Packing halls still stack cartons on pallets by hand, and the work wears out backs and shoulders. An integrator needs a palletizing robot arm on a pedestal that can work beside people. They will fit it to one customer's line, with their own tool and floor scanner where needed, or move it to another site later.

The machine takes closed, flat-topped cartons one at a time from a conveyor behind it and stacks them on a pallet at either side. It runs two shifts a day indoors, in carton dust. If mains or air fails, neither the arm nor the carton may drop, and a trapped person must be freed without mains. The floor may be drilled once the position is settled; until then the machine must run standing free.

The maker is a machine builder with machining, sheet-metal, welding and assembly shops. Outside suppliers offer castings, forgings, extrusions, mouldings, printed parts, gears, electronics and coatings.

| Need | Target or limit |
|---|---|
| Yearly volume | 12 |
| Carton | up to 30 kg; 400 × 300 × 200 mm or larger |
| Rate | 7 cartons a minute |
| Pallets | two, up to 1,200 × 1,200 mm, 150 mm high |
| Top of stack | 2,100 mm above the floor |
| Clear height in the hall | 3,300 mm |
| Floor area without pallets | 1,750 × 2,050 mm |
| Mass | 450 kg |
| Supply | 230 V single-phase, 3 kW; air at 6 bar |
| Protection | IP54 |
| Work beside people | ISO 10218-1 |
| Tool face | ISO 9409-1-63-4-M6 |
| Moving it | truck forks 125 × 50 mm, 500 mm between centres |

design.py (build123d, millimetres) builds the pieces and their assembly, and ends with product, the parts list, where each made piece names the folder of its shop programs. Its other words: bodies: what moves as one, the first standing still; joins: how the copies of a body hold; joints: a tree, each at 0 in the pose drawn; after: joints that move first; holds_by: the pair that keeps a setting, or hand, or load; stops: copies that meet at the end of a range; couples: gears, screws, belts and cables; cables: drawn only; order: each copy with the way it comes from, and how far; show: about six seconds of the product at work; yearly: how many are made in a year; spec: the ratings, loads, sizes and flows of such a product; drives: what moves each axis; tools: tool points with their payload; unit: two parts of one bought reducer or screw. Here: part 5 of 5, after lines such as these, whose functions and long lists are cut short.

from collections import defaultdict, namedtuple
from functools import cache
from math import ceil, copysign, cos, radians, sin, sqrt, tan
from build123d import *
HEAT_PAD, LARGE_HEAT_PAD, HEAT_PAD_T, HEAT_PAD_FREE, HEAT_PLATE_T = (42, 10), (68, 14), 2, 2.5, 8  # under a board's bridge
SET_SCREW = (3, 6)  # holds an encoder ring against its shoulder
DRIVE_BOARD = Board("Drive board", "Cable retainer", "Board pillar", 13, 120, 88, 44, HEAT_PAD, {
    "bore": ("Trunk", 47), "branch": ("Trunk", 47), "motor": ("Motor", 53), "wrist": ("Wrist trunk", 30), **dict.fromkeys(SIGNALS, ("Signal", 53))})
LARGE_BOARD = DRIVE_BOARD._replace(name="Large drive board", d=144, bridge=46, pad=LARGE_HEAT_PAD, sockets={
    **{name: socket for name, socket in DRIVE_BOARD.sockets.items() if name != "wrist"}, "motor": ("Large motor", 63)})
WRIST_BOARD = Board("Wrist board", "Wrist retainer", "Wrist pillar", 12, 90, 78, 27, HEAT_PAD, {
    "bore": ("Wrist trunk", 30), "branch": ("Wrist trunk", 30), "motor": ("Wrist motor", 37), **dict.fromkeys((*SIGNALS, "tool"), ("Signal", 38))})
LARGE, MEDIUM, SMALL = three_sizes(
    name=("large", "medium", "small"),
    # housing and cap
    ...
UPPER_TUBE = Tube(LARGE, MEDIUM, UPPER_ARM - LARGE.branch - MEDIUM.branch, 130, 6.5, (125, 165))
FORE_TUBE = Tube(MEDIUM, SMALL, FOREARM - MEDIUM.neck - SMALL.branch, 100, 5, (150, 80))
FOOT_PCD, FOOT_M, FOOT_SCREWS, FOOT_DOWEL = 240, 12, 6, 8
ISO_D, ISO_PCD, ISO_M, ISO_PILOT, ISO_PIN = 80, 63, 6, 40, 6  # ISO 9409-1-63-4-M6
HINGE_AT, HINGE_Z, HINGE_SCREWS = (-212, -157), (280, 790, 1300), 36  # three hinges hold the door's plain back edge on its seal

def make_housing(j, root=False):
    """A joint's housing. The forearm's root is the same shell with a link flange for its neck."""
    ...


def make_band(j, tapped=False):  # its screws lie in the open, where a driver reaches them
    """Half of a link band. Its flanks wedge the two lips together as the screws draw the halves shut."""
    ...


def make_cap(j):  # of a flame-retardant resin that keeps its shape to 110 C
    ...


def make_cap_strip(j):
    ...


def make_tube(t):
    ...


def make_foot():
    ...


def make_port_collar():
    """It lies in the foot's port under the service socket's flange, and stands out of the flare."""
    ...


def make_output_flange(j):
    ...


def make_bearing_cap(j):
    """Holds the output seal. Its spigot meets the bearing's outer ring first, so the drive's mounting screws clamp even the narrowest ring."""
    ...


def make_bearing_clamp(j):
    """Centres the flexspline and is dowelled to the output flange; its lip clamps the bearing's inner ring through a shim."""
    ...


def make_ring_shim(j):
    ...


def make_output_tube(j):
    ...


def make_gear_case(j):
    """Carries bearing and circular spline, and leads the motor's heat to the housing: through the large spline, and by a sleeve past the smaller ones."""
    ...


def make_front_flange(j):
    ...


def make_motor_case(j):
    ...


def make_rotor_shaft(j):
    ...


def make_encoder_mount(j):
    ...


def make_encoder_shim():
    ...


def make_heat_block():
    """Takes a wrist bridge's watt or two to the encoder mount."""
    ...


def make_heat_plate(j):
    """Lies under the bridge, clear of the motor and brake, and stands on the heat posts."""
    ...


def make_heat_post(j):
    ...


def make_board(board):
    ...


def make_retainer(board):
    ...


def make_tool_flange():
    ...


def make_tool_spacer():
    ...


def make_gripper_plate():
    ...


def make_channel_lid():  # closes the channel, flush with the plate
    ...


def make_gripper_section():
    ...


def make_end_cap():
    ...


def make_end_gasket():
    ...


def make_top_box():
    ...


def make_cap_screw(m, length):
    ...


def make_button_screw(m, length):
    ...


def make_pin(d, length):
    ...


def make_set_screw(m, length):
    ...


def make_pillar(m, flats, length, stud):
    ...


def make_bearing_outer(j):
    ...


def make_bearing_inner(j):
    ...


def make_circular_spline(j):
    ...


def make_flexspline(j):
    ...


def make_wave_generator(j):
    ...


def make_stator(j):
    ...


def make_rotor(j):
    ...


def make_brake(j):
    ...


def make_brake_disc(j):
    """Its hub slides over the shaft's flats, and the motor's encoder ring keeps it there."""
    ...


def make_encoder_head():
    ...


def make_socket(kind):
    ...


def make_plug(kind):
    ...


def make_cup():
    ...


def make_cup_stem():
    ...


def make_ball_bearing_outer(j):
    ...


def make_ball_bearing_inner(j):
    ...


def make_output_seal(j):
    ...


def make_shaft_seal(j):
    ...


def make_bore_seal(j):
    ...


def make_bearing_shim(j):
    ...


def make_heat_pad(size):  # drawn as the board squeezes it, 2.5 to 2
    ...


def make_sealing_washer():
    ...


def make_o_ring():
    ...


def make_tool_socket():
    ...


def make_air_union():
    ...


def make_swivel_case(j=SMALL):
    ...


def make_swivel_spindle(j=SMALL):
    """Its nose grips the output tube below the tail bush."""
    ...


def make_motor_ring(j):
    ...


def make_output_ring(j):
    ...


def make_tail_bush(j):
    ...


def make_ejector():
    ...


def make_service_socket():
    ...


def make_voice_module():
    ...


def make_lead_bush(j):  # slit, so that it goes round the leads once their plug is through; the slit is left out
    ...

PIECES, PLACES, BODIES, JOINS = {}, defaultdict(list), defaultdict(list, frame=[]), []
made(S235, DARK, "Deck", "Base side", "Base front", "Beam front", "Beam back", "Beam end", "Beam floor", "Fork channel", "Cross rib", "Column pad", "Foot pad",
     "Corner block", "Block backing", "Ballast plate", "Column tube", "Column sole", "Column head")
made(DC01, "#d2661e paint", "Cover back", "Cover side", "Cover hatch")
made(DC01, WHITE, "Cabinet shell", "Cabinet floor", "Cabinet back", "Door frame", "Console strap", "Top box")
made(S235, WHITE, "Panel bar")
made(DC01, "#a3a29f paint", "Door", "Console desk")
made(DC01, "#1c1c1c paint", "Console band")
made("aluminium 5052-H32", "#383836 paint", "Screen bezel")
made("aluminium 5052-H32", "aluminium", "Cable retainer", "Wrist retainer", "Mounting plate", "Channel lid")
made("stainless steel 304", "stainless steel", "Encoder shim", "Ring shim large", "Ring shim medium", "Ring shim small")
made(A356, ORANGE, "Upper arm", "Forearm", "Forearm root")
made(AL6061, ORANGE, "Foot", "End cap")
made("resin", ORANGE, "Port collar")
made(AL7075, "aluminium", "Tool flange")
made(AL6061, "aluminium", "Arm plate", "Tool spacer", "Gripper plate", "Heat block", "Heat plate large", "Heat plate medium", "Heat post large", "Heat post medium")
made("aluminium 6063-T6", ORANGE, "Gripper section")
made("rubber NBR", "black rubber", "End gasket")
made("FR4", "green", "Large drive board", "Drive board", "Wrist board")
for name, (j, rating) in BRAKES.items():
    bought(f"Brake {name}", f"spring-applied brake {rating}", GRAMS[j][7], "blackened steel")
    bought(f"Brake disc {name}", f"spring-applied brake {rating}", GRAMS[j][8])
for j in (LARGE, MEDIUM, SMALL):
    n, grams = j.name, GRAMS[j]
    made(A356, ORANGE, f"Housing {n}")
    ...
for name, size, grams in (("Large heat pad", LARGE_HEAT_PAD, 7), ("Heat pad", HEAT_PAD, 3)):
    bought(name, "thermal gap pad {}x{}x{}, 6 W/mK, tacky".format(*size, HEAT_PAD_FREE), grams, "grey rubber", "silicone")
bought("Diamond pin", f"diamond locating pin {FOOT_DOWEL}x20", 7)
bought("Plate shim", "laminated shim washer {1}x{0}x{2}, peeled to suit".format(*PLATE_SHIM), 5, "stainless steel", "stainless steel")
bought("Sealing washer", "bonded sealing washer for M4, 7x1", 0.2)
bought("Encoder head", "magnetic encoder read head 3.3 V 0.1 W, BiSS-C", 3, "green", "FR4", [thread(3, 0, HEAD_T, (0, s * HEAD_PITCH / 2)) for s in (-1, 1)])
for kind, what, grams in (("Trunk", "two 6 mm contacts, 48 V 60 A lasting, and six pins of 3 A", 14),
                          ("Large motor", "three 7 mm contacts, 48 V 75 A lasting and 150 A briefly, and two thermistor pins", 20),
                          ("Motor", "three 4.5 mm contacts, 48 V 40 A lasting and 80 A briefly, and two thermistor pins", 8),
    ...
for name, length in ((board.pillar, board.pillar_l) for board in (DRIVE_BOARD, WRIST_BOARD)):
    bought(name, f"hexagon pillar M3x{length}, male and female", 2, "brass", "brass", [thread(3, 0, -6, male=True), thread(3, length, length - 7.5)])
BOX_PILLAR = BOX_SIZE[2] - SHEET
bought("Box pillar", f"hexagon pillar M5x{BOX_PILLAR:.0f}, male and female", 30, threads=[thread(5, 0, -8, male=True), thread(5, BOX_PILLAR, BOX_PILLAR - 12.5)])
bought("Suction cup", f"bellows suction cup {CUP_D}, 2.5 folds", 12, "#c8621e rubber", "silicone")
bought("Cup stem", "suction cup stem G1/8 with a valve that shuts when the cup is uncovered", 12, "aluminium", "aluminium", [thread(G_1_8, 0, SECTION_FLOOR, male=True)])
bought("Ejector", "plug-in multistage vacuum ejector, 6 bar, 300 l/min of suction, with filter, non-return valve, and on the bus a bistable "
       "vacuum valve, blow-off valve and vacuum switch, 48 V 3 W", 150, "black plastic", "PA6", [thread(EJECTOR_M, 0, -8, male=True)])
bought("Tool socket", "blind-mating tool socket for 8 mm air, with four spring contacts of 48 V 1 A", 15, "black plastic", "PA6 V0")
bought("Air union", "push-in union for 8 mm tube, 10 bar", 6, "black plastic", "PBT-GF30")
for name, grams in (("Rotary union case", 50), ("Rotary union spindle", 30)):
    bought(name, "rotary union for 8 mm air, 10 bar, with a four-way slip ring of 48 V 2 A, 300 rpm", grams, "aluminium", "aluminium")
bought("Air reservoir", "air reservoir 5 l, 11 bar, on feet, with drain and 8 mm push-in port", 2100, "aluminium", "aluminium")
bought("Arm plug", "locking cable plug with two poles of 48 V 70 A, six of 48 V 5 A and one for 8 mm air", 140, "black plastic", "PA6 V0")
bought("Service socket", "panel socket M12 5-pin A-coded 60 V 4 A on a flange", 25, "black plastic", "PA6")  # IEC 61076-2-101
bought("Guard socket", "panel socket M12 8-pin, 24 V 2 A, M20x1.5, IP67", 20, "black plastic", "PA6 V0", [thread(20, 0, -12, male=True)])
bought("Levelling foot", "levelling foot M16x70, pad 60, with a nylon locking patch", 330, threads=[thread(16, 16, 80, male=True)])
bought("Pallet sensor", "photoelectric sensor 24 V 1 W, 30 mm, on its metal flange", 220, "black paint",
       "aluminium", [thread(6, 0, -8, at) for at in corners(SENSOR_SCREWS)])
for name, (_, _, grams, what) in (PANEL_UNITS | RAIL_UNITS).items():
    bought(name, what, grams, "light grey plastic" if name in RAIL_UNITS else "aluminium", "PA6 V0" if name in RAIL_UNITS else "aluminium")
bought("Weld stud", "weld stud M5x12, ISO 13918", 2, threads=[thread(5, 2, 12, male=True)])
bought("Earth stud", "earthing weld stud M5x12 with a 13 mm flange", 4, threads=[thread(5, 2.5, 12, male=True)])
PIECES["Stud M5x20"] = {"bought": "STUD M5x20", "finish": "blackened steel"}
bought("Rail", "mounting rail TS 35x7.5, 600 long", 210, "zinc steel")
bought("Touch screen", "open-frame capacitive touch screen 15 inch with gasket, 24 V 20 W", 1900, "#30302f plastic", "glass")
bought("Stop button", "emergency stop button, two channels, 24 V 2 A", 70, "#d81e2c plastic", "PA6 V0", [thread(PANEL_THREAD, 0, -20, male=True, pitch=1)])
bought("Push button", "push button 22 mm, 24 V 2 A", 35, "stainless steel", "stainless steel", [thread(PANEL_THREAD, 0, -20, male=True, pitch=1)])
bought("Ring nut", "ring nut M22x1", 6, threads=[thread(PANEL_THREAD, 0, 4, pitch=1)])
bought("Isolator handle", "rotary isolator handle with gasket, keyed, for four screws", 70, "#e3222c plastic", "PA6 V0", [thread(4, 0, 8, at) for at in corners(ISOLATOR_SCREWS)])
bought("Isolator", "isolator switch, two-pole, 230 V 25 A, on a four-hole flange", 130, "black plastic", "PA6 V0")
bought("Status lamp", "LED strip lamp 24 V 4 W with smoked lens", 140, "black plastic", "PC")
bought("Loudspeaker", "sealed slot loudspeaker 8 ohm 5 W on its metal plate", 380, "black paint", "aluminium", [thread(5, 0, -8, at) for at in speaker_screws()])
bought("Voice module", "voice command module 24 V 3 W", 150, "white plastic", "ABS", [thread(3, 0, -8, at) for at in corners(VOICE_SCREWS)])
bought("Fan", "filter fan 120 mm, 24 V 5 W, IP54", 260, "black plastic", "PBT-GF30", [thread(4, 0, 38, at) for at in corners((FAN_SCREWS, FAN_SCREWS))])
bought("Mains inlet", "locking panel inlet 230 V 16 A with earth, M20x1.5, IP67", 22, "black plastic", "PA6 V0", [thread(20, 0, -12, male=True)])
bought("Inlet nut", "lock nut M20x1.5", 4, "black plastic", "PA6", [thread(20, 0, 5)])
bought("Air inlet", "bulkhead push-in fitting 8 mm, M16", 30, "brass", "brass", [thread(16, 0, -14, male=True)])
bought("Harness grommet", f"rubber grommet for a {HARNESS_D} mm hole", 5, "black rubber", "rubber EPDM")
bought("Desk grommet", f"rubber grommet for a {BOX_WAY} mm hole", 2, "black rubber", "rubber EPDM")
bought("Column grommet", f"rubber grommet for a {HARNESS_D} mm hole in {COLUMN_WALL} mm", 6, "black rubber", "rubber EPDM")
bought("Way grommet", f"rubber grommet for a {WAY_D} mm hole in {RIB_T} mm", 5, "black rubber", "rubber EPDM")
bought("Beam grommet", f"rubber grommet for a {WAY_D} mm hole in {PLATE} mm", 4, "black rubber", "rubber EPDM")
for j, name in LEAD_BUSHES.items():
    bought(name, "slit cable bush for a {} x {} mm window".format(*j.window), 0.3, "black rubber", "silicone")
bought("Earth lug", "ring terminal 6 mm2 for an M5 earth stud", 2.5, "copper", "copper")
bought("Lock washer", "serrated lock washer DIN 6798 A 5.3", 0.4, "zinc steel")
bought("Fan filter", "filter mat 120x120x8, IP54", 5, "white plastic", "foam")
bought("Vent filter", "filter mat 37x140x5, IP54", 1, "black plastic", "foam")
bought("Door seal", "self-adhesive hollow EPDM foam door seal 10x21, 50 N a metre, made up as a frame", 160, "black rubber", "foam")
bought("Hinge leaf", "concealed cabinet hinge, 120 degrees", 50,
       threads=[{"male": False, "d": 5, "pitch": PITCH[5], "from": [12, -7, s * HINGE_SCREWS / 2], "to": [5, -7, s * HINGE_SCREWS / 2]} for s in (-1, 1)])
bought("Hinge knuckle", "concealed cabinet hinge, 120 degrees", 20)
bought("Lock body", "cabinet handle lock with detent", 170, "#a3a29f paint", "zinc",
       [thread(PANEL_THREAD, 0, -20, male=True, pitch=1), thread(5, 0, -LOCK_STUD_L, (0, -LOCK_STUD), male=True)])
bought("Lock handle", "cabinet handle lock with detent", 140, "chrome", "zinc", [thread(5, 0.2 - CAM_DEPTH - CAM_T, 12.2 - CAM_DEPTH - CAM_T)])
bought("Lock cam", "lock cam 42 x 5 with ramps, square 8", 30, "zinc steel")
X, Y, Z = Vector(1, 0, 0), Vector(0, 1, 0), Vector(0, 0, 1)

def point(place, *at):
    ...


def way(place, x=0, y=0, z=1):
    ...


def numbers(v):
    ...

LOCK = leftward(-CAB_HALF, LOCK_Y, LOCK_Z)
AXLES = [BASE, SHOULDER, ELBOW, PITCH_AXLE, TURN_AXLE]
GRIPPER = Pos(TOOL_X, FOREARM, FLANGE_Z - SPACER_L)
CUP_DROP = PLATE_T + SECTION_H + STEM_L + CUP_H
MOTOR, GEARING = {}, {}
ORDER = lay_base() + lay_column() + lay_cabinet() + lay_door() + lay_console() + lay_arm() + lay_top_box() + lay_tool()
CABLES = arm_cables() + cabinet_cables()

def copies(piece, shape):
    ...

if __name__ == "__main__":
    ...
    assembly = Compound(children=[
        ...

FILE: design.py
        *copies("Rotor shaft large", make_rotor_shaft(LARGE)),  # Rotor shaft large
        *copies("Rotor large", make_rotor(LARGE)),  # Rotor large
        *copies("Motor ring large", make_motor_ring(LARGE)),  # Motor ring large
        *copies("Bore seal large", make_bore_seal(LARGE)),  # Bore seal large
        *copies("Brake base", make_brake(LARGE)),  # Brake base
        *copies("Brake disc base", make_brake_disc(LARGE)),  # Brake disc base
        *copies("Ball bearing outer large", make_ball_bearing_outer(LARGE)),  # Ball bearing outer large
        *copies("Ball bearing inner large", make_ball_bearing_inner(LARGE)),  # Ball bearing inner large
        *copies("Circular spline large 100", make_circular_spline(LARGE)),  # Circular spline large 100
        *copies("Flexspline large 100", make_flexspline(LARGE)),  # Flexspline large 100
        *copies("Wave generator large 100", make_wave_generator(LARGE)),  # Wave generator large 100
        *copies("Encoder head", make_encoder_head()),  # Encoder head
        *copies("Encoder shim", make_encoder_shim()),  # Encoder shim
        *copies("Screw M3x8", make_cap_screw(3, 8)),  # Screw M3x8
        *copies("Output bearing outer large", make_bearing_outer(LARGE)),  # Output bearing outer large
        *copies("Ring shim large", make_ring_shim(LARGE)),  # Ring shim large
        *copies("Bearing clamp large", make_bearing_clamp(LARGE)),  # Bearing clamp large
        *copies("Screw M14x50", make_cap_screw(14, 50)),  # Screw M14x50
        *copies("Screw M10x60", make_cap_screw(10, 60)),  # Screw M10x60
        *copies("Set screw M3x6", make_set_screw(*SET_SCREW)),  # Set screw M3x6
        *copies("Screw M5x50", make_cap_screw(5, 50)),  # Screw M5x50
        *copies("Large heat pad", make_heat_pad(LARGE_HEAT_PAD)),  # Large heat pad
        *copies("Heat pad", make_heat_pad(HEAT_PAD)),  # Heat pad
        *copies("Heat plate large", make_heat_plate(LARGE)),  # Heat plate large
        *copies("Heat post large", make_heat_post(LARGE)),  # Heat post large
        *copies("Screw M6x110", make_cap_screw(6, 110)),  # Screw M6x110
        *copies("Large drive board", make_board(LARGE_BOARD)),  # Large drive board
        *copies("Drive board", make_board(DRIVE_BOARD)),  # Drive board
        *copies("Trunk socket", make_socket("Trunk")),  # Trunk socket
        *copies("Trunk plug", make_plug("Trunk")),  # Trunk plug
        *copies("Large motor socket", make_socket("Large motor")),  # Large motor socket
        *copies("Large motor plug", make_plug("Large motor")),  # Large motor plug
        *copies("Motor socket", make_socket("Motor")),  # Motor socket
        *copies("Motor plug", make_plug("Motor")),  # Motor plug
        *copies("Signal socket", make_socket("Signal")),  # Signal socket
        *copies("Signal plug", make_plug("Signal")),  # Signal plug
        *copies("Air union", make_air_union()),  # Air union
        *copies("Board pillar", make_pillar(3, 5.5, DRIVE_BOARD.pillar_l, 6)),  # Board pillar
        *copies("Cable retainer", make_retainer(DRIVE_BOARD)),  # Cable retainer
        *copies("Brake large", make_brake(LARGE)),  # Brake large
        *copies("Brake disc large", make_brake_disc(LARGE)),  # Brake disc large
        *copies("Circular spline large 160", make_circular_spline(LARGE)),  # Circular spline large 160
        *copies("Flexspline large 160", make_flexspline(LARGE)),  # Flexspline large 160
        *copies("Wave generator large 160", make_wave_generator(LARGE)),  # Wave generator large 160
        *copies("Housing medium", make_housing(MEDIUM)),  # Housing medium
        *copies("Output flange medium", make_output_flange(MEDIUM)),  # Output flange medium
        *copies("Output tube medium", make_output_tube(MEDIUM)),  # Output tube medium
        *copies("Output ring medium", make_output_ring(MEDIUM)),  # Output ring medium
        *copies("Output bearing inner medium", make_bearing_inner(MEDIUM)),  # Output bearing inner medium
        *copies("Bearing cap medium", make_bearing_cap(MEDIUM)),  # Bearing cap medium
        *copies("Gear case medium", make_gear_case(MEDIUM)),  # Gear case medium
        *copies("Front flange medium", make_front_flange(MEDIUM)),  # Front flange medium
        *copies("Motor case medium", make_motor_case(MEDIUM)),  # Motor case medium
        *copies("Stator medium", make_stator(MEDIUM)),  # Stator medium
        *copies("Encoder mount medium", make_encoder_mount(MEDIUM)),  # Encoder mount medium
        *copies("Tail bush medium", make_tail_bush(MEDIUM)),  # Tail bush medium
        *copies("Output seal medium", make_output_seal(MEDIUM)),  # Output seal medium
        *copies("Shaft seal medium", make_shaft_seal(MEDIUM)),  # Shaft seal medium
        *copies("Bearing shim medium", make_bearing_shim(MEDIUM)),  # Bearing shim medium
        *copies("Rotor shaft medium", make_rotor_shaft(MEDIUM)),  # Rotor shaft medium
        *copies("Rotor medium", make_rotor(MEDIUM)),  # Rotor medium
        *copies("Motor ring medium", make_motor_ring(MEDIUM)),  # Motor ring medium
        *copies("Bore seal medium", make_bore_seal(MEDIUM)),  # Bore seal medium
        *copies("Brake medium", make_brake(MEDIUM)),  # Brake medium
        *copies("Brake disc medium", make_brake_disc(MEDIUM)),  # Brake disc medium
        *copies("Ball bearing outer medium", make_ball_bearing_outer(MEDIUM)),  # Ball bearing outer medium
        *copies("Ball bearing inner medium", make_ball_bearing_inner(MEDIUM)),  # Ball bearing inner medium
        *copies("Circular spline medium", make_circular_spline(MEDIUM)),  # Circular spline medium
        *copies("Flexspline medium", make_flexspline(MEDIUM)),  # Flexspline medium
        *copies("Wave generator medium", make_wave_generator(MEDIUM)),  # Wave generator medium
        *copies("Dowel 6x16", make_pin(6, 16)),  # Dowel 6x16
        *copies("Output bearing outer medium", make_bearing_outer(MEDIUM)),  # Output bearing outer medium
        *copies("Ring shim medium", make_ring_shim(MEDIUM)),  # Ring shim medium
        *copies("Bearing clamp medium", make_bearing_clamp(MEDIUM)),  # Bearing clamp medium
        *copies("Screw M6x45", make_cap_screw(6, 45)),  # Screw M6x45
        *copies("Screw M4x40", make_cap_screw(4, 40)),  # Screw M4x40
        *copies("Screw M6x20", make_cap_screw(6, 20)),  # Screw M6x20
        *copies("Heat plate medium", make_heat_plate(MEDIUM)),  # Heat plate medium
        *copies("Heat post medium", make_heat_post(MEDIUM)),  # Heat post medium
        *copies("Screw M6x65", make_cap_screw(6, 65)),  # Screw M6x65
        *copies("Housing small", make_housing(SMALL)),  # Housing small
        *copies("Output flange small", make_output_flange(SMALL)),  # Output flange small
        *copies("Output tube small", make_output_tube(SMALL)),  # Output tube small
        *copies("Output ring small", make_output_ring(SMALL)),  # Output ring small
        *copies("Output bearing inner small", make_bearing_inner(SMALL)),  # Output bearing inner small
        *copies("Bearing cap small", make_bearing_cap(SMALL)),  # Bearing cap small
        *copies("Gear case small", make_gear_case(SMALL)),  # Gear case small
        *copies("Front flange small", make_front_flange(SMALL)),  # Front flange small
        *copies("Motor case small", make_motor_case(SMALL)),  # Motor case small
        *copies("Stator small", make_stator(SMALL)),  # Stator small
        *copies("Encoder mount small", make_encoder_mount(SMALL)),  # Encoder mount small
        *copies("Tail bush small", make_tail_bush(SMALL)),  # Tail bush small
        *copies("Wrist lead bush", make_lead_bush(SMALL)),  # Wrist lead bush
        *copies("Output seal small", make_output_seal(SMALL)),  # Output seal small
        *copies("Shaft seal small", make_shaft_seal(SMALL)),  # Shaft seal small
        *copies("Bearing shim small", make_bearing_shim(SMALL)),  # Bearing shim small
        *copies("Rotor shaft small", make_rotor_shaft(SMALL)),  # Rotor shaft small
        *copies("Rotor small", make_rotor(SMALL)),  # Rotor small
        *copies("Motor ring small", make_motor_ring(SMALL)),  # Motor ring small
        *copies("Bore seal small", make_bore_seal(SMALL)),  # Bore seal small
        *copies("Brake small", make_brake(SMALL)),  # Brake small
        *copies("Brake disc small", make_brake_disc(SMALL)),  # Brake disc small
        *copies("Ball bearing outer small", make_ball_bearing_outer(SMALL)),  # Ball bearing outer small
        *copies("Ball bearing inner small", make_ball_bearing_inner(SMALL)),  # Ball bearing inner small
        *copies("Circular spline small", make_circular_spline(SMALL)),  # Circular spline small
        *copies("Flexspline small", make_flexspline(SMALL)),  # Flexspline small
        *copies("Wave generator small", make_wave_generator(SMALL)),  # Wave generator small
        *copies("Dowel 4x12", make_pin(4, 12)),  # Dowel 4x12
        *copies("Output bearing outer small", make_bearing_outer(SMALL)),  # Output bearing outer small
        *copies("Ring shim small", make_ring_shim(SMALL)),  # Ring shim small
        *copies("Bearing clamp small", make_bearing_clamp(SMALL)),  # Bearing clamp small
        *copies("Screw M4x30", make_cap_screw(4, 30)),  # Screw M4x30
        *copies("Screw M3x35", make_cap_screw(3, 35)),  # Screw M3x35
        *copies("Screw M5x16", make_cap_screw(5, 16)),  # Screw M5x16
        *copies("Heat block", make_heat_block()),  # Heat block
        *copies("Wrist board", make_board(WRIST_BOARD)),  # Wrist board
        *copies("Wrist trunk socket", make_socket("Wrist trunk")),  # Wrist trunk socket
        *copies("Wrist trunk plug", make_plug("Wrist trunk")),  # Wrist trunk plug
        *copies("Wrist motor socket", make_socket("Wrist motor")),  # Wrist motor socket
        *copies("Wrist motor plug", make_plug("Wrist motor")),  # Wrist motor plug
        *copies("Wrist pillar", make_pillar(3, 5.5, WRIST_BOARD.pillar_l, 6)),  # Wrist pillar
        *copies("Wrist retainer", make_retainer(WRIST_BOARD)),  # Wrist retainer
        *copies("Rotary union case", make_swivel_case()),  # Rotary union case
        *copies("Rotary union spindle", make_swivel_spindle()),  # Rotary union spindle
        *copies("Tool flange", make_tool_flange()),  # Tool flange
        *copies("Foot", make_foot()),  # Foot
        *copies("Forearm root", make_housing(MEDIUM, root=True)),  # Forearm root
        *copies("Upper arm", make_tube(UPPER_TUBE)),  # Upper arm
        *copies("Forearm", make_tube(FORE_TUBE)),  # Forearm
        *copies("Screw M12x40", make_cap_screw(12, 40)),  # Screw M12x40
        *copies("Port collar", make_port_collar()),  # Port collar
        *copies("Service socket", make_service_socket()),  # Service socket
        *copies("Screw M3x12", make_cap_screw(3, 12)),  # Screw M3x12

        *copies("Tapped band large", make_band(LARGE, tapped=True)),  # Tapped band large
        *copies("Drilled band large", make_band(LARGE)),  # Drilled band large
        *copies("Screw M8x35", make_cap_screw(8, 35)),  # Screw M8x35
        *copies("Tapped band medium", make_band(MEDIUM, tapped=True)),  # Tapped band medium
        *copies("Drilled band medium", make_band(MEDIUM)),  # Drilled band medium
        *copies("Screw M6x25", make_cap_screw(6, 25)),  # Screw M6x25
        *copies("Tapped band small", make_band(SMALL, tapped=True)),  # Tapped band small
        *copies("Drilled band small", make_band(SMALL)),  # Drilled band small
        *copies("Screw M5x20", make_cap_screw(5, 20)),  # Screw M5x20
        *copies("Cap strip large", make_cap_strip(LARGE)),  # Cap strip large
        *copies("Cap large", make_cap(LARGE)),  # Cap large
        *copies("Sealing washer", make_sealing_washer()),  # Sealing washer
        *copies("Screw M4x12", make_cap_screw(4, 12)),  # Screw M4x12
        *copies("Cap strip medium", make_cap_strip(MEDIUM)),  # Cap strip medium
        *copies("Cap medium", make_cap(MEDIUM)),  # Cap medium
        *copies("Cap strip small", make_cap_strip(SMALL)),  # Cap strip small
        *copies("Cap small", make_cap(SMALL)),  # Cap small
        *copies("Top box", make_top_box()),  # Top box
        *copies("Voice module", make_voice_module()),  # Voice module
        *copies("Button screw M3x8", make_button_screw(3, 8)),  # Button screw M3x8
        *copies("Box pillar", make_pillar(5, 8, BOX_PILLAR, 8)),  # Box pillar
        *copies("Gripper plate", make_gripper_plate()),  # Gripper plate
        *copies("Channel lid", make_channel_lid()),  # Channel lid
        *copies("Dowel 6x12", make_pin(6, 12)),  # Dowel 6x12
        *copies("Tool socket", make_tool_socket()),  # Tool socket
        *copies("Tool spacer", make_tool_spacer()),  # Tool spacer
        *copies("Screw M6x30", make_cap_screw(6, 30)),  # Screw M6x30
        *copies("Ejector", make_ejector()),  # Ejector
        *copies("Gripper section", make_gripper_section()),  # Gripper section
        *copies("O-ring", make_o_ring()),  # O-ring
        *copies("End gasket", make_end_gasket()),  # End gasket
        *copies("End cap", make_end_cap()),  # End cap
        *copies("Cup stem", make_cup_stem()),  # Cup stem
        *copies("Suction cup", make_cup()),  # Suction cup
    ])

CHAIN = ["frame", "turret", "upper arm", "forearm", "wrist", "tool"]
JOINT_AXES = {a.name: numbers(Z if abs(way(a.place).Z) > 0.5 else X) for a in AXLES}
DOOR_SWING = 112.6
CARTON = 30

product = {
    "name": "Collaborative carton palletizer, 30 kg",
    "yearly": 12,
    "pieces": PIECES,
    "bodies": dict(BODIES),
    "joins": JOINS,
    "joints": [
        # Each axis has a full turn; the elbow's is 180 either way from the straight arm. Within these ranges the wrist can meet the shoulder,
        # and the arm the column and cabinet: the controller keeps them apart.
        *({"name": a.name, "type": "hinge", "on": CHAIN[k], "moves": CHAIN[k + 1],
           "at": numbers(point(a.place, 0, 0, a.size.bearing_z + a.size.bearing_w / 2)), "axis": JOINT_AXES[a.name], "range": span}
          for k, (a, span) in enumerate(zip(AXLES, ([-180, 180], [-180, 180], [-90, 270], [-180, 180], [-180, 180])))),
        *({"name": f"{a.name} rotor", "type": "hinge", "on": a.case, "moves": f"{a.name} rotor",
           "at": numbers(point(a.place, 0, 0, a.size.front_bearing_z)), "axis": JOINT_AXES[a.name]} for a in AXLES),
        {"name": "door", "type": "hinge", "on": "frame", "moves": "door", "at": [*HINGE_AT, HINGE_Z[0]], "axis": [0, 0, -1],
         "range": [0, DOOR_SWING], "after": {"latch": 90}, "holds_by": "hand"},
        # The lock's own stops, which are inside it, end its travel at a quarter turn
        {"name": "latch", "type": "hinge", "on": "door", "moves": "latch", "at": numbers(LOCK.position),
         "axis": [1, 0, 0], "holds_by": ["Lock body-1", "Lock handle-1"]},
    ],
    "stops": [{"joint": "door", "at": DOOR_SWING, "between": ["Door-1", "Cover side-1"]}],
    "couples": [{"follows": f"{a.name} rotor", "drive": a.name, "ratio": a.ratio * (1 if a.output == CHAIN[k] else -1), "between": GEARING[a.name], "unit": True}
                for k, a in enumerate(AXLES)],
    # Rated: the motor's lasting torque through its gearing, and no more than the reducer bears on average. Peak: no more than it bears at each
    # start and stop. Moves are planned within 1500 Nm at the shoulder, at which all feet stay down; the rest is kept for the stop ramp.
    # The base's top speed at long reach needs the floor anchors: until they are set, the controller swings the tool at 2.5 m/s at most.
    "drives": [{"joint": a.name, "by": MOTOR[a.name], "rated": a.rated, "peak": a.peak, "speed": a.speed, "brake": True} for a in AXLES],
    "tools": [{"on": "Gripper plate-1", "at": numbers(point(GRIPPER, 0, 0, -CUP_DROP)), "payload_kg": CARTON}],
    "cables": CABLES,
    "order": ORDER,
    # One cycle: down to the conveyor, lift, swing over the left pallet, turn the carton, set it down, and back.
    "show": [
        {"move": {"shoulder": -40, "elbow": -35, "wrist pitch": 75}, "seconds": 1.2},
        {"move": {"shoulder": -15, "elbow": -10, "wrist pitch": 25}, "seconds": 0.8},
        {"move": {"base": 100, "tool turn": -180}, "seconds": 1.4},
        {"move": {"shoulder": -65, "elbow": -50, "wrist pitch": 115}, "seconds": 1.2},
        {"move": {"shoulder": -15, "elbow": -10, "wrist pitch": 25}, "seconds": 0.9},
        {"move": {"base": 0, "shoulder": 0, "elbow": 0, "wrist pitch": 0, "tool turn": 0}, "seconds": 1.4},
    ],
    "spec": {"grams": 439000, "volts": 230, "watts": 3000, "ip": 54, "mates": [["Tool flange-1", f"PCD {ISO_PCD}"], ["Foot-1", f"PCD {FOOT_PCD}"]]},
}
